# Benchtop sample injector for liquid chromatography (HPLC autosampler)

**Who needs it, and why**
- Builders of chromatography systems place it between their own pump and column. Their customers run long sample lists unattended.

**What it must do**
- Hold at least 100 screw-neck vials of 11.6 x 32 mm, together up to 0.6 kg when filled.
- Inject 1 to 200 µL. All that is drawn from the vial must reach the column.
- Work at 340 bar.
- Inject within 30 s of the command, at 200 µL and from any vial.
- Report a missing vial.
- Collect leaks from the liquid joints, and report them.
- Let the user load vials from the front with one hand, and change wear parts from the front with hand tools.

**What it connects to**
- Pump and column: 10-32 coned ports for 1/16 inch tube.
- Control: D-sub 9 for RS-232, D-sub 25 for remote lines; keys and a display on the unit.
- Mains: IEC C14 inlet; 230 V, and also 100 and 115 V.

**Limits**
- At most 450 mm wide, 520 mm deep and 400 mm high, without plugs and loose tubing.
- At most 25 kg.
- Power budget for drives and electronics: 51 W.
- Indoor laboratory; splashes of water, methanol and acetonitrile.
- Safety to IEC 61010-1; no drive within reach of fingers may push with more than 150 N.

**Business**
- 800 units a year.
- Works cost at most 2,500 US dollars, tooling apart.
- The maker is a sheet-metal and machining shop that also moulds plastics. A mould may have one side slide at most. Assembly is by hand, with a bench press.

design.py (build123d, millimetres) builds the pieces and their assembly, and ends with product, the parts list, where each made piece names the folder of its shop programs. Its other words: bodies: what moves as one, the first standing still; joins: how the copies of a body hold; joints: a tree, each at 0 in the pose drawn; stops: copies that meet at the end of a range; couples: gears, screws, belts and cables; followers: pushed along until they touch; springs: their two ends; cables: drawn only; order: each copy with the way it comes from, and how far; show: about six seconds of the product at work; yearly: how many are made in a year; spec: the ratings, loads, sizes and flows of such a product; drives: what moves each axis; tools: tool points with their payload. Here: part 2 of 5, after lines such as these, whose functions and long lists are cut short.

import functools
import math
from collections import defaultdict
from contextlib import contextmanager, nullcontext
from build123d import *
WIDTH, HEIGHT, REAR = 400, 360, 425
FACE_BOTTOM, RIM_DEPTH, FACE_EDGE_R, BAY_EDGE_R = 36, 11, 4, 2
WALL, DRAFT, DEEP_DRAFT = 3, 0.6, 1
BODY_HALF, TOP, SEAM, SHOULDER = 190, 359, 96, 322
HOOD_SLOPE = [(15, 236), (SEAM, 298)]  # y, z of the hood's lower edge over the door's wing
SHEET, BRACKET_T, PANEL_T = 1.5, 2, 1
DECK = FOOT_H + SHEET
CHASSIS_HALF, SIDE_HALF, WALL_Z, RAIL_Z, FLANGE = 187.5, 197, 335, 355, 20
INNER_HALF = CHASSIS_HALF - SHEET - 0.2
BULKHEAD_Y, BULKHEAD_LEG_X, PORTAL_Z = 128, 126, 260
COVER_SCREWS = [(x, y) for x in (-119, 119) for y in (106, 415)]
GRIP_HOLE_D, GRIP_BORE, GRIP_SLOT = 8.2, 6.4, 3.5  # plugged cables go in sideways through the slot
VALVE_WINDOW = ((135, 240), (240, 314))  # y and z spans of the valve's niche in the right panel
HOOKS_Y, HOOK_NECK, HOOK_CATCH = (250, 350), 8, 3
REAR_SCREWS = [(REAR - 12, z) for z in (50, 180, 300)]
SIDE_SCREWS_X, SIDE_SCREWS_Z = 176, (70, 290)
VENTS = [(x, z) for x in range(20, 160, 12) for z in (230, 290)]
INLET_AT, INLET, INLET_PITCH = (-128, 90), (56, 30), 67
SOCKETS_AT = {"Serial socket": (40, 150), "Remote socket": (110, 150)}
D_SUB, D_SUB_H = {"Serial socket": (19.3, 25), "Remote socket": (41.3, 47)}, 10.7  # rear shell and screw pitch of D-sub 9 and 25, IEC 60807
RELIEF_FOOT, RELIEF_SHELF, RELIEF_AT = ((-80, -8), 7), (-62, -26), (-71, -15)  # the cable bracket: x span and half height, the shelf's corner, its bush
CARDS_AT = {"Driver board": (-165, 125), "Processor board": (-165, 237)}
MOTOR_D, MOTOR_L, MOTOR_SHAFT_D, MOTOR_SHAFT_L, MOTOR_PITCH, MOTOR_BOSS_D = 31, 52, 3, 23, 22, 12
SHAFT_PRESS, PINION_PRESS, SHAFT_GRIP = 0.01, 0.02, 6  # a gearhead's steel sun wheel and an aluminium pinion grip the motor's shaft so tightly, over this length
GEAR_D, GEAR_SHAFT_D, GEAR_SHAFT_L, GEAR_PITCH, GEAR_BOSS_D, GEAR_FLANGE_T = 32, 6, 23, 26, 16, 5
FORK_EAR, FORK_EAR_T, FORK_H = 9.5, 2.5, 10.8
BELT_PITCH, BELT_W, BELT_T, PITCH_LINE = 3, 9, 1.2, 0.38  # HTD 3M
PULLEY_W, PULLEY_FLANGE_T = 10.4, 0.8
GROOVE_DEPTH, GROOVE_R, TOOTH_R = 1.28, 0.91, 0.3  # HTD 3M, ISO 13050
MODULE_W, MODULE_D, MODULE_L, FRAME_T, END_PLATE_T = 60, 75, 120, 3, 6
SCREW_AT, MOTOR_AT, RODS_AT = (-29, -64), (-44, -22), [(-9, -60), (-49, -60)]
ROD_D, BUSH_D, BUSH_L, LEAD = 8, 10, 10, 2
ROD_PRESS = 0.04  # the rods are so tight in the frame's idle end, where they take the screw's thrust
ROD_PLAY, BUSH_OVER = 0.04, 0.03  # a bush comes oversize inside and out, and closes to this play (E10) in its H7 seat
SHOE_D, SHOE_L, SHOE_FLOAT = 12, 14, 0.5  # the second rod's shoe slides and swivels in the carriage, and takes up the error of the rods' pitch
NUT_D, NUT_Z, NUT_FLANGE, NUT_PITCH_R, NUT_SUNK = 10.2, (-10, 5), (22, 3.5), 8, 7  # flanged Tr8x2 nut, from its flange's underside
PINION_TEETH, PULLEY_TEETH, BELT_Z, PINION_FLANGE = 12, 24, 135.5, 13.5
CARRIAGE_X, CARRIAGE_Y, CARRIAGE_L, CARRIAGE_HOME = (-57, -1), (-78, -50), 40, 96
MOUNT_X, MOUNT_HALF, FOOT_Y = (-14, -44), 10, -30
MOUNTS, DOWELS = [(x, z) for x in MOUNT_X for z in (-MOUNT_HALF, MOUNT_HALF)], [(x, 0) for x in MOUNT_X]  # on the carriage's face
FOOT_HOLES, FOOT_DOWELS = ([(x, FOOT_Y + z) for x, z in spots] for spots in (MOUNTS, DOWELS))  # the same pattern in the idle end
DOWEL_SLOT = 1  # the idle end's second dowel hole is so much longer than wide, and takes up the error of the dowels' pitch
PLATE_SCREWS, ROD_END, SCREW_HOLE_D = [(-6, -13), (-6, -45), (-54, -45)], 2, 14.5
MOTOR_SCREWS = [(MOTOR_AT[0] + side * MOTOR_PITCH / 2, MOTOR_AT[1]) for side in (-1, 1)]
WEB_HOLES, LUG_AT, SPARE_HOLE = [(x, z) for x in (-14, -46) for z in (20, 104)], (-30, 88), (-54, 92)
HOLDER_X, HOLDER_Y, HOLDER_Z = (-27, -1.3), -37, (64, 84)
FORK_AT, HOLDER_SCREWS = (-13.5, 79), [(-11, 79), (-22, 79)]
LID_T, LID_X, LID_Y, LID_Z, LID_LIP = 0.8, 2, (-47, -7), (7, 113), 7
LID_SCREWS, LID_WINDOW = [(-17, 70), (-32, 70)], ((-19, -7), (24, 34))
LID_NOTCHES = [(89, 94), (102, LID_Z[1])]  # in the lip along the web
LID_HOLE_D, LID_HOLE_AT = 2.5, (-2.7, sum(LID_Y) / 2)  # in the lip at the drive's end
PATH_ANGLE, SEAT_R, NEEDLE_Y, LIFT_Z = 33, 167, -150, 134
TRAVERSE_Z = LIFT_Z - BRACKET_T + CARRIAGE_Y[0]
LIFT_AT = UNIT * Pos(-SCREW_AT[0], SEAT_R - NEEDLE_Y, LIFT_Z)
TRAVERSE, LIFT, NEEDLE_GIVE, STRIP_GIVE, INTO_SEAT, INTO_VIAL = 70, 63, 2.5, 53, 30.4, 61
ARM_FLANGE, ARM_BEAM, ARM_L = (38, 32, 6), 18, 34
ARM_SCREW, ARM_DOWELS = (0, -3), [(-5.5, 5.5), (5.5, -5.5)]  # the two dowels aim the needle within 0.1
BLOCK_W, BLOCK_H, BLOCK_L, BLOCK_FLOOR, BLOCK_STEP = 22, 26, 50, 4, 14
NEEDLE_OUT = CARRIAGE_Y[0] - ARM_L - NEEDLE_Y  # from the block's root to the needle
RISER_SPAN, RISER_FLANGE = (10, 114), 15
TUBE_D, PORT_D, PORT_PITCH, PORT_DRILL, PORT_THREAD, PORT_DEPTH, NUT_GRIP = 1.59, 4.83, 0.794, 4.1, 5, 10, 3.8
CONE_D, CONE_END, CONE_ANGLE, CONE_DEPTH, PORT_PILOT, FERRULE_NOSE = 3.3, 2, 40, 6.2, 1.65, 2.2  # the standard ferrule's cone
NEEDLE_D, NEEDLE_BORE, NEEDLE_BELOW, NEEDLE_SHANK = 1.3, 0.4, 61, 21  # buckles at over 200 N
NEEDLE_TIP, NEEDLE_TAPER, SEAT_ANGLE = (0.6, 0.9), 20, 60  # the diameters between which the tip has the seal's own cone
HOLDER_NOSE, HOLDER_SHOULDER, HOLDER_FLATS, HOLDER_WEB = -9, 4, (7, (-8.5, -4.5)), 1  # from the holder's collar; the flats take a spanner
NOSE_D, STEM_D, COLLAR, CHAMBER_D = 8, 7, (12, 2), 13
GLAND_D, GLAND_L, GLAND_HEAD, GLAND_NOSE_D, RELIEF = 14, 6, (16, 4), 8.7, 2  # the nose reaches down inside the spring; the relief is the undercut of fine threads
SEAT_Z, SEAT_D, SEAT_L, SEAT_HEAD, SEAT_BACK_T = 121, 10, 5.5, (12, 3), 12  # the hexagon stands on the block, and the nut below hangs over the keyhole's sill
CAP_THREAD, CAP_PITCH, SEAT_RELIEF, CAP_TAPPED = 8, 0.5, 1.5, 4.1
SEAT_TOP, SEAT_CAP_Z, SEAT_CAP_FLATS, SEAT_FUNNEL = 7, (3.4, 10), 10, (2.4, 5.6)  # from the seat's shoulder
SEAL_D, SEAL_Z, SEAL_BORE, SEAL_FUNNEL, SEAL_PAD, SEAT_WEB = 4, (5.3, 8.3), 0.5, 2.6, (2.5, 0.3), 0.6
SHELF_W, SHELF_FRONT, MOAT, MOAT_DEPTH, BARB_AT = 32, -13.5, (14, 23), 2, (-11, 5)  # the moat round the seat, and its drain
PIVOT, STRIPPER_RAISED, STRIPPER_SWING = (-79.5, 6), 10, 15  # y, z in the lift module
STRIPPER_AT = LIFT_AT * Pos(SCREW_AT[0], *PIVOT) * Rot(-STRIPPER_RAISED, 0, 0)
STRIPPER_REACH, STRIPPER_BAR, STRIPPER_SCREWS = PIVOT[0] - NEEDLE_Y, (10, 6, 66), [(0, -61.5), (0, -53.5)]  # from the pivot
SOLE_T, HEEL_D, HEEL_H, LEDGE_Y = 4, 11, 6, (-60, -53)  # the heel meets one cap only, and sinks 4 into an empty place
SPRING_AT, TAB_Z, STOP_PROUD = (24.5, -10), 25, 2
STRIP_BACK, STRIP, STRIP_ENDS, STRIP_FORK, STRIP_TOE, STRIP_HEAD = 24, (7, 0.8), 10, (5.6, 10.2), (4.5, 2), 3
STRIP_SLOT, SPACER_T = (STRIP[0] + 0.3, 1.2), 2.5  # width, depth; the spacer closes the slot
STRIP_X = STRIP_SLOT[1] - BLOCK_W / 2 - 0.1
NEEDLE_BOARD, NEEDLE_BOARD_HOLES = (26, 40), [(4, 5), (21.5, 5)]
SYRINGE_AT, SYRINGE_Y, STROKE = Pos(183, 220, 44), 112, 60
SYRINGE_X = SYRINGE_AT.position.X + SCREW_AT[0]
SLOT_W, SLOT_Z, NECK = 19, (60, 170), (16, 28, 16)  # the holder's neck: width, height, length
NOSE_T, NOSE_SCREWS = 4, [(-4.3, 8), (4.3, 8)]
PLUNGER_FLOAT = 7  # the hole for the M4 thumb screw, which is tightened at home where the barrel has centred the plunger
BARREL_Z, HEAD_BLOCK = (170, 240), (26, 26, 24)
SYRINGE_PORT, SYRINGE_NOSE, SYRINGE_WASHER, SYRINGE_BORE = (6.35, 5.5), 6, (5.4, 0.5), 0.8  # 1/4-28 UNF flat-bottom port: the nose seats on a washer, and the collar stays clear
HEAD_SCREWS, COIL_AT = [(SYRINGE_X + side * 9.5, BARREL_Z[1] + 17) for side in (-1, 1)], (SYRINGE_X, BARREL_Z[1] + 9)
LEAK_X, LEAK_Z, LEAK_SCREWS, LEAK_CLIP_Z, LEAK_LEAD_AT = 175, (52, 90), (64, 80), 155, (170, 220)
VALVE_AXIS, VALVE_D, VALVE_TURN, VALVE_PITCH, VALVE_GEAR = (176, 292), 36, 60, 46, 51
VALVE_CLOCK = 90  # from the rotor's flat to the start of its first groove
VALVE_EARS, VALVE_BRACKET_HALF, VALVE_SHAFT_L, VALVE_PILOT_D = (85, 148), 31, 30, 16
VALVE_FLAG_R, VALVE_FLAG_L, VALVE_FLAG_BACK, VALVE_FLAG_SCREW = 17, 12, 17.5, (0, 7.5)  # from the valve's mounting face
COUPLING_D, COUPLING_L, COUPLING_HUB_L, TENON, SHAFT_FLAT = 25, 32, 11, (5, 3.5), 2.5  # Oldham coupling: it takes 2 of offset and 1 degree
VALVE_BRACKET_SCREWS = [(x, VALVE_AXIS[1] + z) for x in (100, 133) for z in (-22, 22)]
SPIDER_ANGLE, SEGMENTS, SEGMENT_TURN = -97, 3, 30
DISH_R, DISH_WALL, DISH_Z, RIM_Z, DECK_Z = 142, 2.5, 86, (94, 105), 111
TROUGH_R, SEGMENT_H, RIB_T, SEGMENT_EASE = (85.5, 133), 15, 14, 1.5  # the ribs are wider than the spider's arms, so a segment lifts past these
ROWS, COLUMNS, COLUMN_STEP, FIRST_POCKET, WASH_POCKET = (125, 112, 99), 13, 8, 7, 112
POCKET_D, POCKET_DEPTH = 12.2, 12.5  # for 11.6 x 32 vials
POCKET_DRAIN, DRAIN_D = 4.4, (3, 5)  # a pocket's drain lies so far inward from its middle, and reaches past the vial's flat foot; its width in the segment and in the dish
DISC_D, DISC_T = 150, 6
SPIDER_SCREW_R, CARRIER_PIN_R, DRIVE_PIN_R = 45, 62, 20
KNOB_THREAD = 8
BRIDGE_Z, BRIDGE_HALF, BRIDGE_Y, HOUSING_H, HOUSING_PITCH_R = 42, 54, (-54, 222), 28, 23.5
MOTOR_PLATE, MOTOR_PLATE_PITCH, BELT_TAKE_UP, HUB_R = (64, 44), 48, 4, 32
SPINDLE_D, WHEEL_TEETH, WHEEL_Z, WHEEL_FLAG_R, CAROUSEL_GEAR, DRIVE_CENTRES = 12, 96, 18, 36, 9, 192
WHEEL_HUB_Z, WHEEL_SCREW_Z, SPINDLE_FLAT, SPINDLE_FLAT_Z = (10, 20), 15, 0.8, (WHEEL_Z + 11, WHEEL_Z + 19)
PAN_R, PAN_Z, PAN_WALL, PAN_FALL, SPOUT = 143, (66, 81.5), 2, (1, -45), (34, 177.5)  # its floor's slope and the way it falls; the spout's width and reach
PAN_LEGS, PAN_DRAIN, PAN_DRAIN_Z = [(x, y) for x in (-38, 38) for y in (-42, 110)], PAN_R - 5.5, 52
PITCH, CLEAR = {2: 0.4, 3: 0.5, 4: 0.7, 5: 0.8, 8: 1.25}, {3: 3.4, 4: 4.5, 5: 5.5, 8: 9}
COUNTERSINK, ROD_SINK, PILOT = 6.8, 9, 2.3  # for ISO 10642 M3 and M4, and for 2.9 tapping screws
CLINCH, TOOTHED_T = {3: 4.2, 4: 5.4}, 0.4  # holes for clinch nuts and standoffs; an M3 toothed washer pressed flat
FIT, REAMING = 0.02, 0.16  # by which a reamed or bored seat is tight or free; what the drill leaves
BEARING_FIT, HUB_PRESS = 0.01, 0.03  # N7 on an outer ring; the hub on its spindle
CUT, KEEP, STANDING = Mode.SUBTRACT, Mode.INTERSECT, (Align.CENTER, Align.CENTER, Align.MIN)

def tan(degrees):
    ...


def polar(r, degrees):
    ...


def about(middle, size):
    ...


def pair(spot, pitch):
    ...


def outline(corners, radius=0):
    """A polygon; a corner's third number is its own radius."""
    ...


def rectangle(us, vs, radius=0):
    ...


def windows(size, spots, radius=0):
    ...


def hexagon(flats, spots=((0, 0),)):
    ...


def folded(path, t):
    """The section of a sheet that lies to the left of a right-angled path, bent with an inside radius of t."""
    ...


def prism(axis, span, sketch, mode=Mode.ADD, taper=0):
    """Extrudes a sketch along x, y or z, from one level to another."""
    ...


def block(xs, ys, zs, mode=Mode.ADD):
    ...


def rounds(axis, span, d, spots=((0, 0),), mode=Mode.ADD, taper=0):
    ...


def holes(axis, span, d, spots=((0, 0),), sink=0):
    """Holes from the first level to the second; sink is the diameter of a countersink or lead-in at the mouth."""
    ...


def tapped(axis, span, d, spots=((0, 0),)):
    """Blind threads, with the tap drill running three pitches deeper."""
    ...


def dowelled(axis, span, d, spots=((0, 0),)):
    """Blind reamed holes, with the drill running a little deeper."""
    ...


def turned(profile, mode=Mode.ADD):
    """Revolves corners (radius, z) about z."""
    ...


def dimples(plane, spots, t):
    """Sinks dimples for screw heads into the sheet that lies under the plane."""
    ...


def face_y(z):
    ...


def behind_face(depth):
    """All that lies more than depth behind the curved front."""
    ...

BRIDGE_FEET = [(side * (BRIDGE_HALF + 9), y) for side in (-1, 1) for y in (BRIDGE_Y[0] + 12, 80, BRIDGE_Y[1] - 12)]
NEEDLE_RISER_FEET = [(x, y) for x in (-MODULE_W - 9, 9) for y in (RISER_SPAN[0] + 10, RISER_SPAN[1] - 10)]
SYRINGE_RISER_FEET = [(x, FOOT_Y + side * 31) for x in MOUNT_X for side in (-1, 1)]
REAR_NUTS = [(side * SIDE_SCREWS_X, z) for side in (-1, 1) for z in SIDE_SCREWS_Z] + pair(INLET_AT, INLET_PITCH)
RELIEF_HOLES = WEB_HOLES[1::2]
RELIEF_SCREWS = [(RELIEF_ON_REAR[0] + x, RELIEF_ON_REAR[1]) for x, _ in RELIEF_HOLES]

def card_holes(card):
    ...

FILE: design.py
def make_rear_panel():
    half, web, high = INNER_HALF, (REAR, REAR - SHEET), RAIL_Z - 2 * SHEET - 1
    with BuildPart() as panel:
        prism("z", (DECK + 2.5, high - 2), folded([(half, REAR - FLANGE), (half, REAR), (-half, REAR), (-half, REAR - FLANGE)], SHEET))
        prism("x", (-half + 6, half - 6), folded([(REAR, DECK + 0.3), (REAR, RAIL_Z), (REAR - FLANGE, RAIL_Z)], SHEET))
        holes("x", (-WIDTH, WIDTH), CLINCH[3], REAR_SCREWS)
        holes("z", (RAIL_Z, RAIL_Z - SHEET), CLINCH[3], COVER_SCREWS[1::2])
        holes("y", web, CLINCH[3], REAR_NUTS + [spot for card in CARDS_AT for spot in card_holes(card)])
        holes("y", web, CLEAR[4], RELIEF_SCREWS)
        prism("y", web, windows((INLET[0] + 0.4, INLET[1] + 0.4), [INLET_AT], 1), CUT)
        for name, spot in SOCKETS_AT.items():
            prism("y", web, windows((D_SUB[name][0] + 1.3, D_SUB_H + 0.9), [spot], 2), CUT)
            prism("y", web, windows((D_SUB[name][1] + 3.3, 3.3), [spot], 1.6), CUT)
        prism("y", web, windows((4, 45), VENTS, 1), CUT)
    return panel.part


def make_top_cover():
    with BuildPart() as cover:
        prism("y", (SEAM + 0.5, REAR), folded([(BODY_HALF, SHOULDER), (BODY_HALF, TOP), (-BODY_HALF, TOP), (-BODY_HALF, SHOULDER)], SHEET))
        dimples(Plane.XY.offset(TOP), COVER_SCREWS, SHEET)
    return cover.part


def side_panel(front_y):
    """A shallow tray on the right side; its returns hook into the chassis's wall."""
    top, inner, wall = SHOULDER - 1, CHASSIS_HALF + 0.2, CHASSIS_HALF - SHEET - 0.2
    prism("y", (front_y, REAR - 2), folded([(inner, FACE_BOTTOM), (SIDE_HALF, FACE_BOTTOM), (SIDE_HALF, top), (inner, top)], PANEL_T))
    prism("z", (FACE_BOTTOM + 3, top - 3), folded([(SIDE_HALF, REAR - 10), (SIDE_HALF, REAR + PANEL_T), (SIDE_SCREWS_X - 6, REAR + PANEL_T)], PANEL_T))
    for y in HOOKS_Y:
        hook = outline([(inner + 1, y), (inner + 1, y + HOOK_NECK), (wall - 3, y + HOOK_NECK), (wall - 3, y - HOOK_CATCH), (wall, y - HOOK_CATCH), (wall, y)])
        for z in (FACE_BOTTOM, top - PANEL_T):
            prism("z", (z, z + PANEL_T), hook)
    holes("y", (REAR, REAR + PANEL_T), CLEAR[3], [(SIDE_SCREWS_X, z) for z in SIDE_SCREWS_Z])


def make_right_panel():
    with BuildPart() as panel:
        side_panel(SEAM + 0.5)
        block((0, WIDTH), (0, BULKHEAD_Y), (0, HOOD_SLOPE[1][1]), CUT)
        prism("x", (0, WIDTH), rectangle(*VALVE_WINDOW, 3), CUT)
    return panel.part


def make_left_panel():
    with BuildPart() as panel:
        side_panel(RIM_DEPTH)
        add(behind_face(RIM_DEPTH + 0.4), mode=KEEP)
        for zs in ((FACE_BOTTOM + 3, 0), (SHOULDER - 4, HEIGHT)):
            block((0, WIDTH), (0, face_y(zs[0]) + RIM_DEPTH + 2), zs, CUT)
        mirror(about=Plane.YZ, mode=Mode.REPLACE)
    return panel.part


def make_leak_bracket():
    y = BULKHEAD_Y
    with BuildPart() as bracket:
        prism("x", about(LEAK_X, 16), folded([(y - 20, LEAK_Z[0]), (y, LEAK_Z[0]), (y, LEAK_Z[1])], SHEET))
        holes("y", (y - SHEET, y), CLEAR[3], [(LEAK_X, z) for z in LEAK_SCREWS])
        holes("y", (y - SHEET, y), 2.5, [(LEAK_X, sum(LEAK_SCREWS) / 2), *pair((LEAK_X, LEAK_Z[1] - 4), 9)])
        holes("z", (LEAK_Z[0], LEAK_Z[0] + SHEET), CLEAR[5], [(LEAK_X, y - 13)])
        block(about(LEAK_X, 2.5), (y - 20, y - 13), (LEAK_Z[0], LEAK_Z[0] + SHEET), CUT)  # the probe's lead goes in sideways
    return bracket.part


def make_cable_bracket():
    """Its foot lies on y = 0, about z = 0; a bush in its shelf grips the cables that flex."""
    (xs, half), (shelf_x, shelf_y) = RELIEF_FOOT, RELIEF_SHELF
    with BuildPart() as bracket:
        prism("x", (xs[0], shelf_x), folded([(shelf_y, -half - 5), (SHEET, -half - 5), (SHEET, half)], SHEET))
        block(xs, (0, SHEET), (-half, half))
        holes("y", (0, SHEET), CLEAR[4], [(x, 0) for x, _ in RELIEF_HOLES])
        holes("z", (-2 * half, 0), GRIP_HOLE_D, [RELIEF_AT])
        block(about(RELIEF_AT[0], GRIP_SLOT), (shelf_y, RELIEF_AT[1]), (-2 * half, 0), CUT)
    return bracket.part


def hat(span, top):
    """The section of a bracket that stands on the chassis's floor."""
    (a, b), low = span, DECK + BRACKET_T
    return folded([(b + RISER_FLANGE, low), (b, low), (b, top), (a, top), (a, low), (a - RISER_FLANGE, low)], BRACKET_T)


ARMS = [360 / SEGMENTS * k for k in range(SEGMENTS)]
HOUSING_SCREWS = [polar(HOUSING_PITCH_R, 60 + turn) for turn in ARMS]
MOTOR_PLATE_SCREWS, HOME_SCREW = pair((0, DRIVE_CENTRES), MOTOR_PLATE_PITCH), (0, -WHEEL_FLAG_R - FORK_EAR)


def make_bridge():
    top = (BRIDGE_Z, BRIDGE_Z - BRACKET_T)
    with BuildPart() as bridge:
        prism("y", BRIDGE_Y, hat((-BRIDGE_HALF, BRIDGE_HALF), BRIDGE_Z))
        holes("z", (DECK, DECK + BRACKET_T), CLINCH[4], BRIDGE_FEET)
        holes("z", top, 32)
        holes("z", top, CLINCH[4], HOUSING_SCREWS + MOTOR_PLATE_SCREWS)
        holes("z", top, CLINCH[3], [HOME_SCREW])
        holes("z", top, CLEAR[4], PAN_LEGS)
        prism("z", top, windows((28, 38), [(0, DRIVE_CENTRES)], 6), CUT)  # the motor lifts out with its pulley
    return bridge.part


def make_motor_plate():
    zs = (0, BRACKET_T)
    with BuildPart() as plate:
        prism("z", zs, windows(MOTOR_PLATE, [(0, 0)], 3))
        holes("z", zs, GEAR_BOSS_D + 0.3)
        holes("z", zs, CLEAR[3], [(0, side * GEAR_PITCH / 2) for side in (-1, 1)])
        with BuildSketch():
            with Locations(*pair((0, 0), MOTOR_PLATE_PITCH)):
                SlotCenterToCenter(BELT_TAKE_UP, CLEAR[4], rotation=90)
        extrude(amount=BRACKET_T, mode=CUT)
    return plate.part


def make_needle_riser():
    with BuildPart() as riser:
        prism("y", RISER_SPAN, hat((-MODULE_W, 0), TRAVERSE_Z))
        holes("z", (DECK, DECK + BRACKET_T), CLINCH[4], NEEDLE_RISER_FEET)
        holes("z", (TRAVERSE_Z, TRAVERSE_Z - BRACKET_T), CLEAR[4], WEB_HOLES)
    return riser.part


def make_syringe_riser():
    top = SYRINGE_AT.position.Z
    with BuildPart() as riser:
        prism("x", (-MODULE_W + 6, -4), hat(about(FOOT_Y, 44), top))
        holes("z", (DECK, DECK + BRACKET_T), CLINCH[4], SYRINGE_RISER_FEET)
        holes("z", (top, top - BRACKET_T), CLINCH[4], FOOT_HOLES)
    return riser.part


VALVE_FORKS = [Pos(VALVE_EARS[1] - BRACKET_T, *VALVE_AXIS) * Rot(turn, 0, 0) * Rot(0, -90, 180) * Pos(-VALVE_FLAG_R, 0) for turn in (-VALVE_TURN / 2, VALVE_TURN / 2)]
FORK_SCREWS = [tuple((at * Pos(-FORK_EAR, 0)).position)[1:] for at in VALVE_FORKS]
VALVE_SCREWS, VALVE_GEAR_SCREWS = ([(VALVE_AXIS[0], VALVE_AXIS[1] + side * pitch / 2) for side in (-1, 1)] for pitch in (VALVE_PITCH, GEAR_PITCH))


def make_valve_bracket():
    (y, z), web_y = VALVE_AXIS, BULKHEAD_Y + SHEET
    gear_ear, valve_ear = (VALVE_EARS[0], VALVE_EARS[0] + BRACKET_T), (VALVE_EARS[1], VALVE_EARS[1] - BRACKET_T)
    with BuildPart() as bracket:
        prism("z", about(z, 2 * VALVE_BRACKET_HALF), folded([(VALVE_EARS[0], y + 21), (VALVE_EARS[0], web_y), (VALVE_EARS[1], web_y), (VALVE_EARS[1], y + 21)], BRACKET_T))
        holes("y", (web_y, web_y + BRACKET_T), CLINCH[4], VALVE_BRACKET_SCREWS)
        holes("x", gear_ear, GEAR_BOSS_D + 0.2, [VALVE_AXIS])
        holes("x", gear_ear, CLEAR[3], VALVE_GEAR_SCREWS)
        holes("x", gear_ear, 6.2, FORK_SCREWS)  # for the driver
        holes("x", valve_ear, 5, VALVE_GEAR_SCREWS)  # for the driver
        holes("x", valve_ear, CLINCH[3], FORK_SCREWS)
        holes("x", valve_ear, VALVE_PILOT_D + 0.2, [VALVE_AXIS])
        holes("x", valve_ear, CLINCH[4], VALVE_SCREWS)
    return bracket.part


# Linear module: traverse, lift and syringe share these pieces

def make_module_frame():
    idle, drive, web = (0, FRAME_T), (MODULE_L, MODULE_L - FRAME_T), (0, -FRAME_T)
    with BuildPart() as frame:
        prism("x", (-MODULE_W, 0), folded([(-MODULE_D, 0), (0, 0), (0, MODULE_L), (-MODULE_D, MODULE_L)], FRAME_T))
        block((-34, -26), (-8, 0), (MODULE_L - 14, MODULE_L), CUT)
        holes("z", idle, ROD_D - ROD_PRESS, RODS_AT)
        holes("z", idle, 11 - BEARING_FIT, [SCREW_AT])  # bearing 685
        holes("z", idle, CLEAR[4], FOOT_HOLES)
        holes("z", idle, 3 + FIT, FOOT_DOWELS[:1])
        with BuildSketch():
            with Locations(FOOT_DOWELS[1]):
                SlotCenterToCenter(DOWEL_SLOT, 3 + FIT)
        extrude(amount=FRAME_T, mode=CUT)
        holes("z", drive, ROD_D + FIT, RODS_AT)
        holes("z", drive, SCREW_HOLE_D, [SCREW_AT])
        holes("z", drive, PINION_FLANGE + 0.5, [MOTOR_AT])  # the motor goes in and out with its pinion
        holes("z", drive, CLEAR[4], MOTOR_SCREWS)
        holes("z", drive, 6, [spot for spot in FOOT_HOLES if math.dist(spot, MOTOR_AT) > MOTOR_BOSS_D])  # for the driver
        holes("z", drive, CLINCH[4], PLATE_SCREWS)
        holes("y", web, CLINCH[4], WEB_HOLES + [LUG_AT])
        holes("y", web, CLEAR[3], HOLDER_SCREWS, COUNTERSINK)
        holes("y", web, 4, [SPARE_HOLE])
    return frame.part


def make_end_plate():
    slant = math.degrees(math.atan2(SCREW_AT[1] - MOTOR_AT[1], SCREW_AT[0] - MOTOR_AT[0]))
    with BuildPart() as plate:
        prism("z", (0, END_PLATE_T), outline([(-MODULE_W, -2), (-MODULE_W, -MODULE_D), (0, -MODULE_D), (0, -35), (-5, -35, 3.5), (-5, -26, 3.5), (0, -26), (0, -2)]))
        holes("z", (0, 5), 16 - BEARING_FIT, [SCREW_AT], 16.6)  # bearing 625
        holes("z", (0, END_PLATE_T), 13, [SCREW_AT])
        holes("z", (0, ROD_END), ROD_D + 0.1, RODS_AT)  # the rods pilot the plate, and tie the frame's two ends together
        holes("z", (END_PLATE_T, 0), CLEAR[4], RODS_AT, ROD_SINK)
        holes("z", (0, END_PLATE_T), PINION_FLANGE + 1, [MOTOR_AT])
        holes("z", (0, END_PLATE_T), CLEAR[4], PLATE_SCREWS)
        with BuildSketch():
            with Locations(*MOTOR_SCREWS):
                SlotCenterToCenter(1, CLEAR[3], rotation=slant)
        extrude(amount=END_PLATE_T, mode=CUT)
    return plate.part


NUT_SCREWS = [polar(NUT_PITCH_R, 45 + 90 * k) for k in range(4)]


def make_carriage():
    """Two bushes on the first rod guide it; the shoe on the second only keeps it from turning."""
    zs, (guide, second), flange_z = about(0, CARRIAGE_L), RODS_AT, CARRIAGE_L / 2 - NUT_SUNK
    with BuildPart() as carriage:
        block(CARRIAGE_X, CARRIAGE_Y, zs)
        for end in zs:
            holes("z", (end, 0), BUSH_D, [guide], BUSH_D + 0.6)  # H7
        holes("z", zs, ROD_D + 2 * SHOE_FLOAT, [second])
        holes("x", (CARRIAGE_X[0], second[0] + SHOE_L / 2 + 3 * SHOE_FLOAT), SHOE_D, [(second[1], 0)])  # H7
        holes("z", (zs[1], flange_z), NUT_FLANGE[0] + 1, [SCREW_AT])
        holes("z", zs, NUT_D + 0.1, [SCREW_AT])
        tapped("z", (flange_z, flange_z - 8), 3, [(SCREW_AT[0] + u, SCREW_AT[1] + v) for u, v in NUT_SCREWS])
        tapped("y", (CARRIAGE_Y[0], CARRIAGE_Y[0] + 9), 4, MOUNTS)
        dowelled("y", (CARRIAGE_Y[0], CARRIAGE_Y[0] + 5), 3 - FIT, DOWELS)
        dowelled("y", (CARRIAGE_Y[1], CARRIAGE_Y[1] - 4), 2 - FIT, [(FORK_AT[0], FORK_AT[1] - CARRIAGE_HOME)])
    return carriage.part


def make_guide_shoe():
    r = (SHOE_D - ROD_PLAY) / 2
    with BuildPart() as shoe:
        turned([(0, 0), (r - 0.4, 0), (r, 0.4), (r, SHOE_L - 0.4), (r - 0.4, SHOE_L), (0, SHOE_L)])
        holes("y", (-SHOE_D, SHOE_D), ROD_D + BUSH_OVER, [(0, SHOE_L / 2)])
    return shoe.part


def make_sensor_holder():
    (x0, x1), neck = HOLDER_X, LID_X - LID_LIP - 1
    with BuildPart() as holder:
        prism("z", HOLDER_Z, outline([(x0, HOLDER_Y), (x1, HOLDER_Y), (x1, LID_Y[1] - 4), (neck, LID_Y[1] - 4, 4.5), (neck, -FRAME_T), (x0, -FRAME_T)]))
        tapped("y", (-FRAME_T, -FRAME_T - 7), 3, HOLDER_SCREWS)
        tapped("y", (HOLDER_Y, HOLDER_Y + 7), 3, [(FORK_AT[0] - FORK_EAR, FORK_AT[1])])
        tapped("x", (HOLDER_X[1], HOLDER_X[1] - 7), 3, LID_SCREWS)
    return holder.part


def make_module_cover():
    (y0, y1), (z0, z1), lip, gap = LID_Y, LID_Z, LID_X - LID_LIP, 2 * LID_T + 0.4
    with BuildPart() as cover:
        prism("z", (z0 + gap, z1 - gap), folded([(lip, y0), (LID_X, y0), (LID_X, y1), (lip, y1)], LID_T))
        prism("y", (y0 + gap, y1 - gap), folded([(lip, z0), (LID_X, z0), (LID_X, z1), (lip, z1)], LID_T))
        block((lip, LID_X), *LID_WINDOW, CUT)
        for zs in LID_NOTCHES:
            block((lip, LID_X), (y1 - gap, y1), zs, CUT)
        holes("z", (z1, z1 - LID_T), LID_HOLE_D, [LID_HOLE_AT])
        dimples(Plane.YZ.offset(LID_X), LID_SCREWS, LID_T)
    return cover.part


def pitch_radius(teeth):
    return teeth * BELT_PITCH / math.tau


def toothed(teeth):
    """The section of an HTD 3M pulley."""
    tip = pitch_radius(teeth) - PITCH_LINE
    with BuildSketch() as sketch:
        Circle(tip)
        with PolarLocations(tip - GROOVE_DEPTH + GROOVE_R, teeth):
            Circle(GROOVE_R, mode=CUT)
        fillet(sketch.vertices().filter_by(lambda v: Vector(v).length > tip - 0.01), TOOTH_R)
    return sketch.sketch


def flanged_pulley(teeth=PULLEY_TEETH):
    prism("z", about(0, PULLEY_W), toothed(teeth))
    for side in (-1, 1):
        rounds("z", (side * PULLEY_W / 2, side * (PULLEY_W / 2 + PULLEY_FLANGE_T)), round(2 * pitch_radius(teeth)) + 2)


def make_screw_pulley(teeth):
    with BuildPart() as pulley:
        flanged_pulley(teeth)
        rounds("z", (0, MODULE_L + 5 - BELT_Z), 8)
        holes("z", (-20, 20), 5)
    return pulley.part


def make_drive_pulley():
    with BuildPart() as pulley:
        flanged_pulley()
        rounds("z", (0, 13), 16)
        holes("z", (-20, 20), GEAR_SHAFT_D)
        holes("y", (0, 8), 3, [(0, 9.5)])
    return pulley.part


def make_pinion():
    low = MODULE_L + 1 - BELT_Z
    with BuildPart() as pinion:
        prism("z", (low, PULLEY_W / 2), toothed(PINION_TEETH))
        rounds("z", (PULLEY_W / 2, PULLEY_W / 2 + PULLEY_FLANGE_T), PINION_FLANGE)
        holes("z", (-20, 20), MOTOR_SHAFT_D - PINION_PRESS)
        holes("z", (low, MODULE_L - FRAME_T + MOTOR_SHAFT_L - BELT_Z - SHAFT_GRIP), MOTOR_SHAFT_D + 0.05)
    return pinion.part


def make_sun():
    with BuildPart() as sun:
        add(make_sleeve(MOTOR_SHAFT_D - SHAFT_PRESS, 8.6, 13))
        holes("z", (0, 13 - SHAFT_GRIP), MOTOR_SHAFT_D + 0.05)
    return sun.part


def make_belt(teeth, spots):
    (a, b), tips = map(Vector, spots), [pitch_radius(n) - PITCH_LINE for n in teeth]
    way = (b - a).normalized()
    lean = math.degrees(math.acos((tips[0] - tips[1]) / (b - a).length))
    sides = [way.rotate(Axis.Z, turn) for turn in (lean, -lean)]
    with BuildPart() as belt:
        with BuildSketch():
            for more, mode in ((BELT_T, Mode.ADD), (0, CUT)):
                ra, rb = (tip + more for tip in tips)
                with BuildLine():
                    ThreePointArc(a + sides[0] * ra, a - way * ra, a + sides[1] * ra)
                    ThreePointArc(b + sides[0] * rb, b + way * rb, b + sides[1] * rb)
                    for side in sides:
                        Line(a + side * ra, b + side * rb)
                make_face(mode=mode)
        extrude(amount=BELT_W / 2, both=True)
    return belt.part


def make_lead_screw():
    with BuildPart() as screw:
        rounds("z", (0.3, MODULE_L + 29), 5)
        turned([(0, 5), (3.2, 5), (3.2, 6), (4, 7), (4, MODULE_L), (0, MODULE_L)])
    return screw.part


def make_lead_nut():
    (d, t), (low, top) = NUT_FLANGE, NUT_Z
    with BuildPart() as nut:
        turned([(4.05, low), (NUT_D / 2 - 0.3, low), (NUT_D / 2, low + 0.3), (NUT_D / 2, 0), (d / 2, 0), (d / 2, t), (NUT_D / 2, t), (NUT_D / 2, top), (4.05, top)])
        holes("z", (0, t), 3.5, NUT_SCREWS)
    return nut.part


def make_guide_rod():
    length = MODULE_L + ROD_END
    with BuildPart() as rod:
        add(make_pin(ROD_D, length))
        tapped("z", (length, length - 8), 4)
    return rod.part


def make_sleeve(bore, outside, length, lead=0.3):
    with BuildPart() as sleeve:
        turned([(bore / 2, 0), (outside / 2 - lead, 0), (outside / 2, lead), (outside / 2, length - lead), (outside / 2 - lead, length), (bore / 2, length)])
    return sleeve.part


# Needle head, built about the needle's axis at the height of the carriage's middle

def carriage_flange():
    """What bolts to a carriage, about the middle of its face."""
    block(about(0, ARM_FLANGE[0]), (-ARM_FLANGE[2], 0), about(0, ARM_FLANGE[1]))
    for d, spots in ((CLEAR[4], MOUNTS), (3 + FIT, DOWELS)):
        holes("y", (-ARM_FLANGE[2], 0), d, [(x - SCREW_AT[0], z) for x, z in spots])

def make_needle_arm():
    with BuildPart() as arm:
        block(about(0, ARM_BEAM), (-ARM_L, 0), about(0, ARM_BEAM))
        carriage_flange()
        holes("y", (0, -ARM_L), CLEAR[4], [ARM_SCREW])
        holes("y", (0, -ARM_L + 12), 8, [ARM_SCREW])
        dowelled("y", (-ARM_L, -ARM_L + 5), 3 - FIT, ARM_DOWELS)
    return arm.part


NEEDLE_BOARD_AT = (STRIP_BACK - NEEDLE_BOARD[0] / 2, -4)
NEEDLE_BOARD_SCREWS = [(NEEDLE_BOARD_AT[0] + u, NEEDLE_BOARD_AT[1] + v) for u, v in NEEDLE_BOARD_HOLES]


def make_needle_block():
    zs = (BLOCK_H / 2, -BLOCK_H / 2)
    with BuildPart() as head:
        block(about(0, BLOCK_W), (NEEDLE_OUT - BLOCK_L, NEEDLE_OUT), zs)
        block(about(0, BLOCK_W), (BLOCK_STEP, NEEDLE_OUT), (zs[1], -ARM_BEAM / 2), CUT)
        prism("z", zs, rectangle((-BLOCK_W, STRIP_SLOT[1] - BLOCK_W / 2), about(STRIP_BACK, STRIP_SLOT[0])), CUT)
        holes("z", (zs[0], zs[1] + BLOCK_FLOOR), CHAMBER_D)
        holes("z", (zs[0], zs[0] - GLAND_L - 2), GLAND_D)
        holes("z", zs, NOSE_D)
        tapped("y", (NEEDLE_OUT, NEEDLE_OUT - 9), 4, [ARM_SCREW])
        dowelled("y", (NEEDLE_OUT, NEEDLE_OUT - 6), 3 + FIT, ARM_DOWELS)
        tapped("x", (-BLOCK_W / 2, -BLOCK_W / 2 + 5), 2, NEEDLE_BOARD_SCREWS)
    return head.part


def make_board_spacer():
    with BuildPart() as spacer:
        prism("z", (0, SPACER_T), rectangle((0, NEEDLE_BOARD[0]), (0, BLOCK_H / 2 - NEEDLE_BOARD_AT[1]), 1))
        holes("z", (0, SPACER_T), 2.2, NEEDLE_BOARD_HOLES)
    return spacer.part


def ferrule_cone(d):
    """The radius and the depth at which a port's cone has come down to this diameter."""
    return d / 2, CONE_DEPTH + (CONE_D - d) / 2 / tan(CONE_ANGLE / 2)


def capillary_port(mouth, way):
    """Cuts a port along z: the thread, the cone that closes the ferrule on the tube, and the pilot on whose floor the tube ends."""
    profile = [(0, 0), (PORT_D / 2, 0), (PORT_D / 2, PORT_THREAD), (PORT_DRILL / 2, PORT_THREAD), (PORT_DRILL / 2, CONE_DEPTH), ferrule_cone(CONE_D), ferrule_cone(CONE_END),
               (PORT_PILOT / 2, ferrule_cone(CONE_END)[1]), (PORT_PILOT / 2, PORT_DEPTH), (0, PORT_DEPTH)]
    turned([(r, mouth + way * depth) for r, depth in profile], CUT)


LOOP_PORT, NEEDLE_L = HOLDER_NOSE + 2 * PORT_DEPTH + HOLDER_WEB, NEEDLE_BELOW + BLOCK_FLOOR + HOLDER_NOSE + PORT_DEPTH


def make_needle_holder():
    """A union with a port at each end, for the needle and the loop. Its collar lies on z = 0."""
    shoulder, low, top, (across, flats_z) = HOLDER_SHOULDER, HOLDER_NOSE, LOOP_PORT, HOLDER_FLATS
    nose, stem, (collar, high) = NOSE_D / 2 - FIT, STEM_D / 2 - FIT, COLLAR
    with BuildPart() as holder:
        turned([(HOLDER_WEB / 2, low), (nose - 0.4, low), (nose, low + 0.4), (nose, 0), (collar / 2, 0), (collar / 2, high), (GLAND_NOSE_D / 2, high), (GLAND_NOSE_D / 2, shoulder), (stem, shoulder), (stem, top - 0.3), (stem - 0.3, top), (HOLDER_WEB / 2, top)])
        capillary_port(low, 1)
        capillary_port(top, -1)
        for side in (-1, 1):
            block(about(0, NOSE_D), (side * across / 2, side * NOSE_D), flats_z, CUT)
    return holder.part


def fine_thread(d, root, end, relief=RELIEF):
    """The corners of a threaded shank from its shoulder to its end, with the undercut and the lead-in."""
    way, r = math.copysign(1, end - root), d / 2
    return [(r - 0.4 * relief, root), (r - 0.4 * relief, root + way * relief), (r, root + way * relief), (r, end - way * 0.35 * relief), (r - 0.35 * relief, end)]


def make_gland():
    """It preloads the needle's spring, and its nose guides the holder's stem."""
    (flats, high), r, end = GLAND_HEAD, GLAND_NOSE_D / 2, HOLDER_SHOULDER + NEEDLE_GIVE + BLOCK_FLOOR - BLOCK_H
    with BuildPart() as gland:
        prism("z", (0, high), hexagon(flats))
        turned([(0, 0), *fine_thread(GLAND_D, 0, -GLAND_L), (r, -GLAND_L), (r, end + 0.2), (r - 0.2, end), (0, end)])
        holes("z", (high, end), STEM_D)
    return gland.part


def needle_outline():
    """Radius and height of the ground outside: the seating cone, the piercing taper, and the shaft up to the unground shank."""
    tip, band = (d / 2 for d in NEEDLE_TIP)
    cone = (band - tip) / tan(SEAT_ANGLE / 2)
    return [(tip, 0), (band, cone), (NEEDLE_D / 2, cone + (NEEDLE_D / 2 - band) / tan(NEEDLE_TAPER / 2)), (NEEDLE_D / 2, NEEDLE_L - NEEDLE_SHANK - 1), (TUBE_D / 2, NEEDLE_L - NEEDLE_SHANK)]


def make_needle():
    """Its tip lies at z = 0."""
    with BuildPart() as needle:
        turned([(NEEDLE_BORE / 2, 0), *needle_outline(), (TUBE_D / 2, NEEDLE_L), (NEEDLE_BORE / 2, NEEDLE_L)])
    return needle.part


BRACKET_SIDES, TAB_PIN = (-MODULE_W - BRACKET_T, BRACKET_T), (SCREW_AT[0] + SPRING_AT[0], PIVOT[0] + SPRING_AT[1] + 0.3)
STRIPPER_ENDS, PIVOT_PIN_DEPTH = (BRACKET_SIDES[0] - SCREW_AT[0] + 0.4, BRACKET_SIDES[1] - SCREW_AT[0] - 0.4), 7.5


def make_stripper_bracket():
    """It lies under the lift's frame, and is built in that frame's coordinates."""
    t, (left, right), (y, z), tab_y, tab_x = BRACKET_T, BRACKET_SIDES, PIVOT, about(TAB_PIN[1], 10), TAB_PIN[0] - 4.5
    with BuildPart() as bracket:
        block((1 - MODULE_W, -1), (y - 5.5, FOOT_Y + CARRIAGE_L / 2), (-t, 0))
        prism("y", (tab_y[0], LID_Y[0] - 2), folded([(tab_x, -t), (right + t, -t), (right + t, TAB_Z + t), (tab_x, TAB_Z + t)], t))
        block((tab_x, right + t), (tab_y[1], 0), (TAB_Z - t - 1, TAB_Z + t), CUT)
        prism("y", about(y, 11), folded([(left - t, 2 * z), (left - t, -t), (left + 10, -t)], t))
        holes("z", (0, -t), CLEAR[4], FOOT_HOLES)
        holes("z", (0, -t), CLEAR[3], FOOT_DOWELS)
        holes("z", (0, -t), 9, [SCREW_AT])  # clears the bearing's inner ring
        holes("x", (left - t, right + t), 3.1, [PIVOT])
        holes("z", (TAB_Z + t, TAB_Z), 4 - FIT, [TAB_PIN])
    return bracket.part


def make_stripper_arm():
    """A T about its pivot, with a lug for the spring and a pad for the strip's screw."""
    (w, t, length), (left, right), (x, y), pad_y, half = STRIPPER_BAR, STRIPPER_ENDS, SPRING_AT, STRIP_BACK - STRIPPER_REACH, 3.5
    with BuildPart() as arm:
        prism("z", about(0, t), outline([(left, half), (left, -half), (-w / 2, -half, 3.5), (-w / 2, pad_y + 4.5, 3.5), (STRIP_X, pad_y + 4.5), (STRIP_X, pad_y - 4.5), (-w / 2, pad_y - 4.5, 3.5), (-w / 2, -length),
                                         (w / 2, -length), (w / 2, -half, 3.5), (x - 4.5, -half, 3.5), (x - 4.5, y - 4.5), (right, y - 4.5), (right, half)]))
        holes("z", (t / 2, -t / 2), CLEAR[3], STRIPPER_SCREWS, COUNTERSINK)
        holes("z", (t / 2, -t / 2), 4, [SPRING_AT])
        tapped("x", (STRIP_X, STRIP_X + 6), 3, [(pad_y, 0)])
        for end in STRIPPER_ENDS:
            holes("x", (end, end - math.copysign(PIVOT_PIN_DEPTH + 1.2, end)), 3 - FIT)
    return arm.part


def make_stripper_foot():
    """It hangs under the arm's end, in the arm's coordinates. The strip's toe lifts it by the ledge at its side."""
    top, r, y, back = -STRIPPER_BAR[1] / 2, HEEL_D / 2, -STRIPPER_REACH, STRIPPER_SCREWS[1][1] + 4.5
    with BuildPart() as foot:
        prism("z", (top, top - SOLE_T), outline([(r, y), (r, back), (-r, back), (-r, LEDGE_Y[1], 3.5), (STRIP_X - 2.5, LEDGE_Y[1]), (STRIP_X - 2.5, LEDGE_Y[0]), (-r, LEDGE_Y[0], 3.5), (-r, y)]))
        rounds("z", (top, top - SOLE_T - HEEL_H), HEEL_D, [(0, y)])
        holes("z", (top, top - SOLE_T - HEEL_H), 5, [(0, y)])
        holes("z", (top, top - SOLE_T), 3, STRIPPER_SCREWS)
    return foot.part


HEAD_AT = LIFT_AT * Pos(SCREW_AT[0], NEEDLE_Y, CARRIAGE_HOME)
STRIP_HANG = HEAD_AT.position.Z + BLOCK_H / 2 - (STRIPPER_AT * Pos(0, LEDGE_Y[1], -STRIPPER_BAR[1] / 2 - SOLE_T)).position.Z


def make_sensor_strip():
    """Its head hangs on the needle block at y = 0. When the foot has landed, the fork stands on the arm's screw, and the block slides on down."""
    half, wide, (fork, deep), (toe, sole) = STRIP[0] / 2, STRIP_ENDS / 2, STRIP_FORK, STRIP_TOE
    shoulder, hook, low = -(BLOCK_H + ARM_BEAM) / 2 - STRIP_GIVE, -STRIP_HANG, -STRIP_HANG - sole
    side = [(wide, STRIP_HEAD), (wide, 0), (half, 0), (half, shoulder), (wide, shoulder)]
    with BuildPart() as strip:
        prism("z", (0, STRIP[1]), outline([*side, (wide, low), (fork / 2, low), (fork / 2, hook + deep, 1), (-fork / 2, hook + deep, 1), (-fork / 2, low), (-wide - toe, low), (-wide - toe, hook), (-wide, hook), *((-u, v) for u, v in side[::-1])]))
    return strip.part


SEAT_BACK = -NEEDLE_Y + FOOT_Y - CARRIAGE_HOME
SEAT_SCREWS, SEAT_DOWELS = ([(x - SCREW_AT[0], TRAVERSE_Z - y) for x, y in spots] for spots in (FOOT_HOLES, FOOT_DOWELS))


def make_seat_block():
    """About the seat's axis, at the heights of the product. What the seat leaks gathers in the moat, and drips from the barb into the pan."""
    back, top, under, (island, moat) = SEAT_BACK, SEAT_Z, SEAT_Z - SEAT_L, MOAT
    with BuildPart() as holder:
        block(about(0, 40), (back - SEAT_BACK_T, back), (SEAT_SCREWS[1][1] - 6, top))
        block(about(0, SHELF_W), (SHELF_FRONT, back - SEAT_BACK_T), (under, top))
        turned([(island / 2, top), (island / 2, top - MOAT_DEPTH), (moat / 2, top - MOAT_DEPTH), (moat / 2, top)], CUT)
        holes("z", (top, under), SEAT_D)
        holes("z", (top, under), 5, [BARB_AT])
        tapped("y", (back, back - 8), 4, SEAT_SCREWS)
        dowelled("y", (back, back - 7), 3 - FIT, SEAT_DOWELS)
        holes("y", (back, back - 1), 9, [(0, TRAVERSE_Z - SCREW_AT[1])])  # clears the bearing's inner ring
    return holder.part


def make_seat():
    """The capillary's port lies below, the seal's pocket above."""
    flats, high = SEAT_HEAD
    with BuildPart() as body:
        prism("z", (0, high), hexagon(flats))
        turned([(0, 0), *fine_thread(SEAT_D, 0, -SEAT_L, SEAT_RELIEF), (0, -SEAT_L)])
        turned([(0, high), *fine_thread(CAP_THREAD, high, SEAT_TOP, SEAT_RELIEF), (0, SEAT_TOP)])
        capillary_port(-SEAT_L, 1)
        holes("z", (SEAT_TOP, SEAL_Z[0]), SEAL_D)
        holes("z", (SEAT_TOP, -SEAT_L), SEAT_WEB)
    return body.part


def make_seat_cap():
    """It clamps the seal, and its funnel leads the needle in."""
    (low, top), (throat, mouth) = SEAT_CAP_Z, SEAT_FUNNEL
    with BuildPart() as cap:
        prism("z", SEAT_CAP_Z, hexagon(SEAT_CAP_FLATS))
        holes("z", (low, SEAL_Z[1]), round(CAP_THREAD - CAP_PITCH, 1))
        holes("z", (low, low + CAP_TAPPED), CAP_THREAD)
        holes("z", (top, low), throat, sink=mouth)
    return cap.part


def make_seat_seal():
    """Its pad seals on the pocket's floor, and its funnel has the cone of the needle's tip."""
    (low, top), r, bore, mouth, (pad, proud) = SEAL_Z, SEAL_D / 2 - FIT, SEAL_BORE / 2, SEAL_FUNNEL / 2, SEAL_PAD
    with BuildPart() as seal:
        turned([(bore, low), (pad / 2, low), (pad / 2, low + proud), (r, low + proud), (r, top), (mouth, top), (bore, top - (mouth - bore) / tan(SEAT_ANGLE / 2))])
    return seal.part


# Syringe and valve

def make_plunger_holder():
    w, h, length = NECK
    with BuildPart() as holder:
        block(about(0, w), (-length, 0), about(0, h))
        carriage_flange()
        tapped("y", (-length, 7 - length), 3, NOSE_SCREWS)
    return holder.part


def make_plunger_nose():
    """A step on the holder's neck, on which the plunger stands."""
    (w, h, length), reach = NECK, SYRINGE_AT.position.Y + CARRIAGE_Y[0] - SYRINGE_Y
    with BuildPart() as nose:
        prism("x", about(0, w), outline([(-length, -h / 2), (-length, h / 2), (-length - NOSE_T, h / 2), (-length - NOSE_T, 0, 3.5), (-reach - 7, 0), (-reach - 7, -h / 2)]))
        holes("y", (-length, -length - NOSE_T), CLEAR[3], NOSE_SCREWS)
        holes("z", (0, -h / 2), PLUNGER_FLOAT, [(0, -reach)])
    return nose.part


def make_thumb_screw():
    with BuildPart() as screw:
        turned([(0, -20), (1.6, -20), (2, -19.6), (2, 0), (7.5, 0), (8, 0.5), (8, 3), (7.5, 3.5), (0, 3.5)])
    return screw.part


PLUNGER_Z = SYRINGE_AT.position.Z + CARRIAGE_HOME


def make_syringe_barrel():
    low, collar, tip = BARREL_Z[0], BARREL_Z[1] - 1, BARREL_Z[1] + SYRINGE_NOSE
    with BuildPart() as barrel:
        rounds("z", (low, collar), 8)
        for zs in ((low, low + 4), (collar - 6, collar)):
            rounds("z", zs, 10)
        rounds("z", (collar, tip - 1), SYRINGE_PORT[0])
        rounds("z", (collar, tip), SYRINGE_WASHER[0])
        holes("z", (low, collar - 1), 2.3)
        holes("z", (low, tip), SYRINGE_BORE)
    return barrel.part


def make_syringe_plunger():
    with BuildPart() as plunger:
        rounds("z", (PLUNGER_Z, PLUNGER_Z + 12), 10)
        rounds("z", (PLUNGER_Z, BARREL_Z[1] - 3), 2.25)
        holes("z", (PLUNGER_Z, PLUNGER_Z + 8), 4)
    return plunger.part


def make_wash_valve():
    z, (w, d, h) = BARREL_Z[1], HEAD_BLOCK
    with BuildPart() as valve:
        block(about(SYRINGE_X, w), (BULKHEAD_Y - d, BULKHEAD_Y), (z, z + h))
        rounds("y", (BULKHEAD_Y, BULKHEAD_Y + 28), 15, [COIL_AT])
        rounds("x", about(SYRINGE_X, w + 12), 8, [(SYRINGE_Y, z + 11)])
        for bore, depth in (SYRINGE_PORT, (SYRINGE_WASHER[0] + 0.1, SYRINGE_NOSE + SYRINGE_WASHER[1]), (SYRINGE_BORE, 11)):
            holes("z", (z, z + depth), bore, [(SYRINGE_X, SYRINGE_Y)])
        holes("y", (BULKHEAD_Y - d, BULKHEAD_Y), CLEAR[3], HEAD_SCREWS)
    return valve.part


def make_valve_body():
    """The valve's axis is z, its mounting face z = 0."""
    with BuildPart() as body:
        rounds("z", (0, 32), VALVE_D)
        rounds("z", (0, -BRACKET_T), VALVE_PILOT_D)
        with BuildSketch():
            SlotCenterToCenter(VALVE_PITCH, 10)
        extrude(amount=4)
        holes("z", (0, 4), CLEAR[4], pair((0, 0), VALVE_PITCH))
        holes("z", (-BRACKET_T, 32), 6.1)
        holes("z", (32, 24), 20.2)
        rounds("z", (32, 42), VALVE_D - 4)
        prism("z", (42, 48), hexagon(6.35, [polar(8, 60 * k) for k in range(6)]))  # 10-32 UNF nuts for 1/16 inch tube
        holes("z", (48, 32), 1.6, [polar(8, 60 * k) for k in range(6)])
        holes("z", (42, 38), 5, [polar(13, 30 + 120 * k) for k in range(3)])
    return body.part


def make_valve_rotor():
    with BuildPart() as rotor:
        rounds("z", (-VALVE_SHAFT_L, 25), GEAR_SHAFT_D)
        rounds("z", (24.1, 31.95), 20)
        block((SHAFT_FLAT, 4), (-4, 4), (-VALVE_SHAFT_L, -5), CUT)
        with BuildSketch(Plane.XY.offset(32)):
            with PolarLocations(0, 3, VALVE_CLOCK):
                SlotArc(CenterArc((0, 0), 8, 0, VALVE_TURN, mode=Mode.PRIVATE), 0.6)
        extrude(amount=-0.6, mode=CUT)
    return rotor.part


def make_coupling():
    """A hub of the Oldham coupling. The flat of its bore carries the torque, and a set screw keeps it in its place."""
    top = COUPLING_HUB_L + TENON[1]
    with BuildPart() as bore:
        rounds("z", (0, top), GEAR_SHAFT_D + FIT)
        block((SHAFT_FLAT + FIT / 2, 4), (-4, 4), (0, top), CUT)
    with BuildPart() as hub:
        rounds("z", (0, top), COUPLING_D)
        for side in (-1, 1):
            block(about(0, COUPLING_D), (side * TENON[0] / 2, side * COUPLING_D), (COUPLING_HUB_L, top), CUT)
        add(bore.part, mode=CUT)
        holes("x", (COUPLING_D, 0), 4, [(0, COUPLING_HUB_L / 2)])
    return hub.part


def make_coupling_disc():
    (w, h), low, top = TENON, COUPLING_HUB_L + 0.1, COUPLING_L - COUPLING_HUB_L - 0.1
    with BuildPart() as disc:
        rounds("z", (low, top), COUPLING_D)
        block(about(0, 2 * COUPLING_D), about(0, w), (low, low + h), CUT)
        block(about(0, w), about(0, 2 * COUPLING_D), (top, top - h), CUT)
    return disc.part


def make_valve_flag():
    """It sits on the valve's own shaft, so that the light barriers see the rotor."""
    r, h = (GEAR_SHAFT_D + FIT) / 2, VALVE_FLAG_L
    with BuildPart() as flag:
        turned([(r, 0), (20.6, 0), (21, 0.4), (21, 2.6), (20.6, 3), (9, 3), (9, h - 0.5), (8.5, h), (r + 0.4, h), (r, h - 0.4)])
        holes("x", (9, 0), 4, [VALVE_FLAG_SCREW])
        holes("z", (0, 3), 2 - FIT, [polar(VALVE_FLAG_R, 90 - VALVE_TURN / 2)])
    return flag.part


# Carousel, built about its axis with one arm of the spider along x

def pan_floor(inset):
    """All that lies over the pan's sloping floor."""
    slope, toward = PAN_FALL
    return Pos(0, 0, PAN_Z[0] + inset) * Rot(0, 0, toward) * Rot(0, slope, 0) * Box(2 * REAR, 2 * REAR, 100, align=STANDING, mode=Mode.PRIVATE)


@functools.cache
def pan_body(inset):
    """The well's pan as a full body, with a spout that reaches under the needle's seat."""
    with BuildSketch() as plan:
        Circle(PAN_R - inset)
        add(Rot(0, 0, -PATH_ANGLE) * rectangle(about(0, SPOUT[0] - 2 * inset), (0, SPOUT[1] - inset), 6 - inset))
        fillet(plan.vertices().filter_by(lambda v: v.Y > 1 and Vector(v).length < PAN_R + 1), 6 + inset)
    with BuildPart() as body:
        prism("z", (PAN_Z[1], PAN_DRAIN_Z), plan.sketch, taper=DEEP_DRAFT)
        add(pan_floor(inset), mode=KEEP)
    return body.part


@functools.cache
def pan_hollow():
    """The room inside the pan, round its collar, and the bore of its drain."""
    with BuildPart() as room:
        add(pan_body(PAN_WALL))
        rounds("z", (PAN_Z[1], PAN_DRAIN_Z), 2 * (HUB_R + 1 + PAN_WALL), mode=CUT, taper=-DEEP_DRAFT)
        rounds("z", (PAN_DRAIN_Z, PAN_Z[0] + PAN_WALL), 4, [polar(PAN_DRAIN, PAN_FALL[1])], taper=-DRAFT)
    return room.part


def make_well_pan():
    """It closes the well against fingers, and leads spills and the seat's leaks to the drip tray and its sensor."""
    with BuildPart() as legs:
        rounds("z", (BRIDGE_Z, PAN_Z[1]), 8.5, PAN_LEGS, taper=-DRAFT)
        rounds("z", (BRIDGE_Z, PAN_Z[1]), 3.5, PAN_LEGS, CUT, DRAFT)
        rounds("z", (PAN_DRAIN_Z, PAN_Z[1]), 6.4, [polar(PAN_DRAIN, PAN_FALL[1])], taper=-2)
        add(pan_floor(0), mode=CUT)
    with BuildPart() as pan:
        add(pan_body(0))
        add(legs.part)
        add(pan_hollow(), mode=CUT)
        rounds("z", (PAN_Z[1], PAN_DRAIN_Z), 2 * (HUB_R + 1), mode=CUT, taper=-DEEP_DRAFT)
    return pan.part


def make_bearing_housing():
    h, r = HOUSING_H, (28 - BEARING_FIT) / 2  # bearings 6001
    with BuildPart() as housing:
        turned([(14.4, -BRACKET_T), (15.5, -BRACKET_T), (15.9, -1.6), (15.9, 0), (28.5, 0), (29, 0.5), (29, 4.5), (28.5, 5), (18.5, 5), (18.5, h - 0.5), (18, h), (14.4, h),
                (r, h - 0.4), (r, h - 8), (12, h - 8), (12, 6), (r, 6), (r, -1.6)])
        holes("z", (0, 5), CLEAR[4], HOUSING_SCREWS)
    return housing.part


def make_spindle(grinding_stock=0):
    r, top, edge = SPINDLE_D / 2, DISH_Z + DISH_WALL - 0.3, 0.5 + grinding_stock
    with BuildPart() as spindle:
        turned([(0, WHEEL_Z), (r - 0.5, WHEEL_Z), (r + grinding_stock, WHEEL_Z + edge), (r + grinding_stock, top - edge), (r - 0.5, top), (0, top)])
        tapped("z", (top, top - 16), KNOB_THREAD)
        block((-r, r), (-r, -r + SPINDLE_FLAT), SPINDLE_FLAT_Z, CUT)
    return spindle.part


def make_hub():
    low, r = BRIDGE_Z + HOUSING_H, (SPINDLE_D - HUB_PRESS) / 2
    with BuildPart() as hub:
        turned([(r + 0.4, low), (8.4, low), (8.4, low + 1), (12, low + 1), (12, DISH_Z - 7), (HUB_R - 0.5, DISH_Z - 7), (HUB_R, DISH_Z - 6.5), (HUB_R, DISH_Z - 0.5), (HUB_R - 0.5, DISH_Z), (r, DISH_Z), (r, low + 0.4)])
        holes("z", (DISH_Z, DISH_Z - 7), 4 - FIT, [(DRIVE_PIN_R, 0)])
    return hub.part


def make_carousel_pulley():
    with BuildPart() as pulley:
        prism("z", (0, WHEEL_HUB_Z[0]), toothed(WHEEL_TEETH))
        rounds("z", WHEEL_HUB_Z, 24)
        rounds("z", (WHEEL_HUB_Z[1], BRIDGE_Z - BRACKET_T - WHEEL_Z), 16.5)
        holes("z", (30, 0), SPINDLE_D + FIT)
        holes("y", (-12, 0), 4, [(0, WHEEL_SCREW_Z)])
        holes("z", (WHEEL_HUB_Z[0], 0), 2 - FIT, [(WHEEL_FLAG_R, 0)])
    return pulley.part


def dish_top():
    """The dish's upper face from its middle to its rim. The knob clamps it through the boss and the cup's wall, which both stand on the hub."""
    floor, (inner, outer) = DISH_Z + DISH_WALL, TROUGH_R
    boss = [(4.4, floor), (4.65, DECK_Z), (6.9, DECK_Z), (7.15, floor + DISH_WALL), (8.6, floor + DISH_WALL, 1), (8.65, floor, 1)]
    return [*boss, (29, floor, 1), (29.4, DECK_Z, 1), (DISC_D / 2 + 1, DECK_Z, 1), (DISC_D / 2 + 1.5, DECK_Z - 3.5), (inner - 0.6, DECK_Z - 3.5, 3), (inner - 0.3, floor),
            (outer, floor), (outer + 0.3, RIM_Z[1] - 2.5), (outer + 2.8, RIM_Z[1], 1), (DISH_R - 0.2, RIM_Z[1], 2), (DISH_R, RIM_Z[0])]


def dish_ribs(inset=0):
    """The ribs between the segments; with an inset, their hollows."""
    (inner, outer), half, top, low, reach = TROUGH_R, RIB_T / 2 - inset, RIM_Z[1] - 3 - inset, DISH_Z + 1 - inset, 1.5 - inset / 2
    with BuildPart() as rib:
        prism("x", (inner - 3, outer + 3), outline([(-half - 0.15, low), (half + 0.15, low), (half - 1.3, top, 1), (1.3 - half, top, 1)]))
        prism("y", about(0, 2 * RIB_T), outline([(inner - reach - 0.5, low), (outer + reach, low), (outer + reach - 0.3, top + 1), (inner - reach - 0.2, top + 1)]), KEEP)
    return [Rot(0, 0, turn) * rib.part for turn in ARMS]


def make_dish():
    t, (inner, outer) = DISH_WALL, TROUGH_R
    under = [(DISH_R - t, RIM_Z[0]), (DISH_R - t - 0.2, RIM_Z[1] - t), (outer + t + 0.6, RIM_Z[1] - t), (outer + t + 0.3, RIM_Z[1] - t - 1), (outer + t, DISH_Z), (inner - t - 0.3, DISH_Z), (inner - t - 0.6, DECK_Z - 3.5 - t),
             (DISC_D / 2 - 1, DECK_Z - 3.5 - t), (DISC_D / 2 - 1.5, DECK_Z - t), (29.4 + t, DECK_Z - t), (29 + t, DISH_Z), (SPINDLE_D / 2 + 0.1, DISH_Z), (SPINDLE_D / 2 + 0.05, DISH_Z + t)]
    with BuildPart() as dish:
        turned(dish_top() + under)
        add(dish_ribs())
        add(dish_ribs(t), mode=CUT)
        holes("z", (DISH_Z, DISH_Z + t), 4.1, [(DRIVE_PIN_R, 0)])
        holes("z", (DECK_Z - t, DECK_Z), 4.1, [(CARRIER_PIN_R, 0)])
        holes("z", (DISH_Z, DISH_Z + t), DRAIN_D[1], [spot for turn in ARMS for spot in pockets(POCKET_DRAIN, turn)])
    return dish.part


def pockets(inward=0, turn=SEGMENT_TURN):
    spots = [polar(r - inward, turn + FIRST_POCKET + COLUMN_STEP * (column + row / 2)) for row, r in enumerate(ROWS) for column in range(COLUMNS)]
    return spots + [polar(ROWS[0] - inward, turn + WASH_POCKET)]


def make_segment():
    with BuildPart() as segment:
        with BuildSketch() as sketch:
            Circle(TROUGH_R[1] - 0.3)
            Circle(TROUGH_R[0] + SEGMENT_EASE, mode=CUT)
            split(bisect_by=Plane.XZ.rotated((0, 0, SEGMENT_TURN)).offset(-RIB_T / 2 - 0.3), keep=Keep.BOTTOM)
            split(bisect_by=Plane.XZ.rotated((0, 0, SEGMENT_TURN + ARMS[1])).offset(RIB_T / 2 + 0.3))
            fillet(sketch.vertices(), 2)
        extrude(amount=SEGMENT_H)
        holes("z", (SEGMENT_H, SEGMENT_H - POCKET_DEPTH), POCKET_D, pockets())
        holes("z", (0, SEGMENT_H), DRAIN_D[0], pockets(POCKET_DRAIN))
    return segment.part
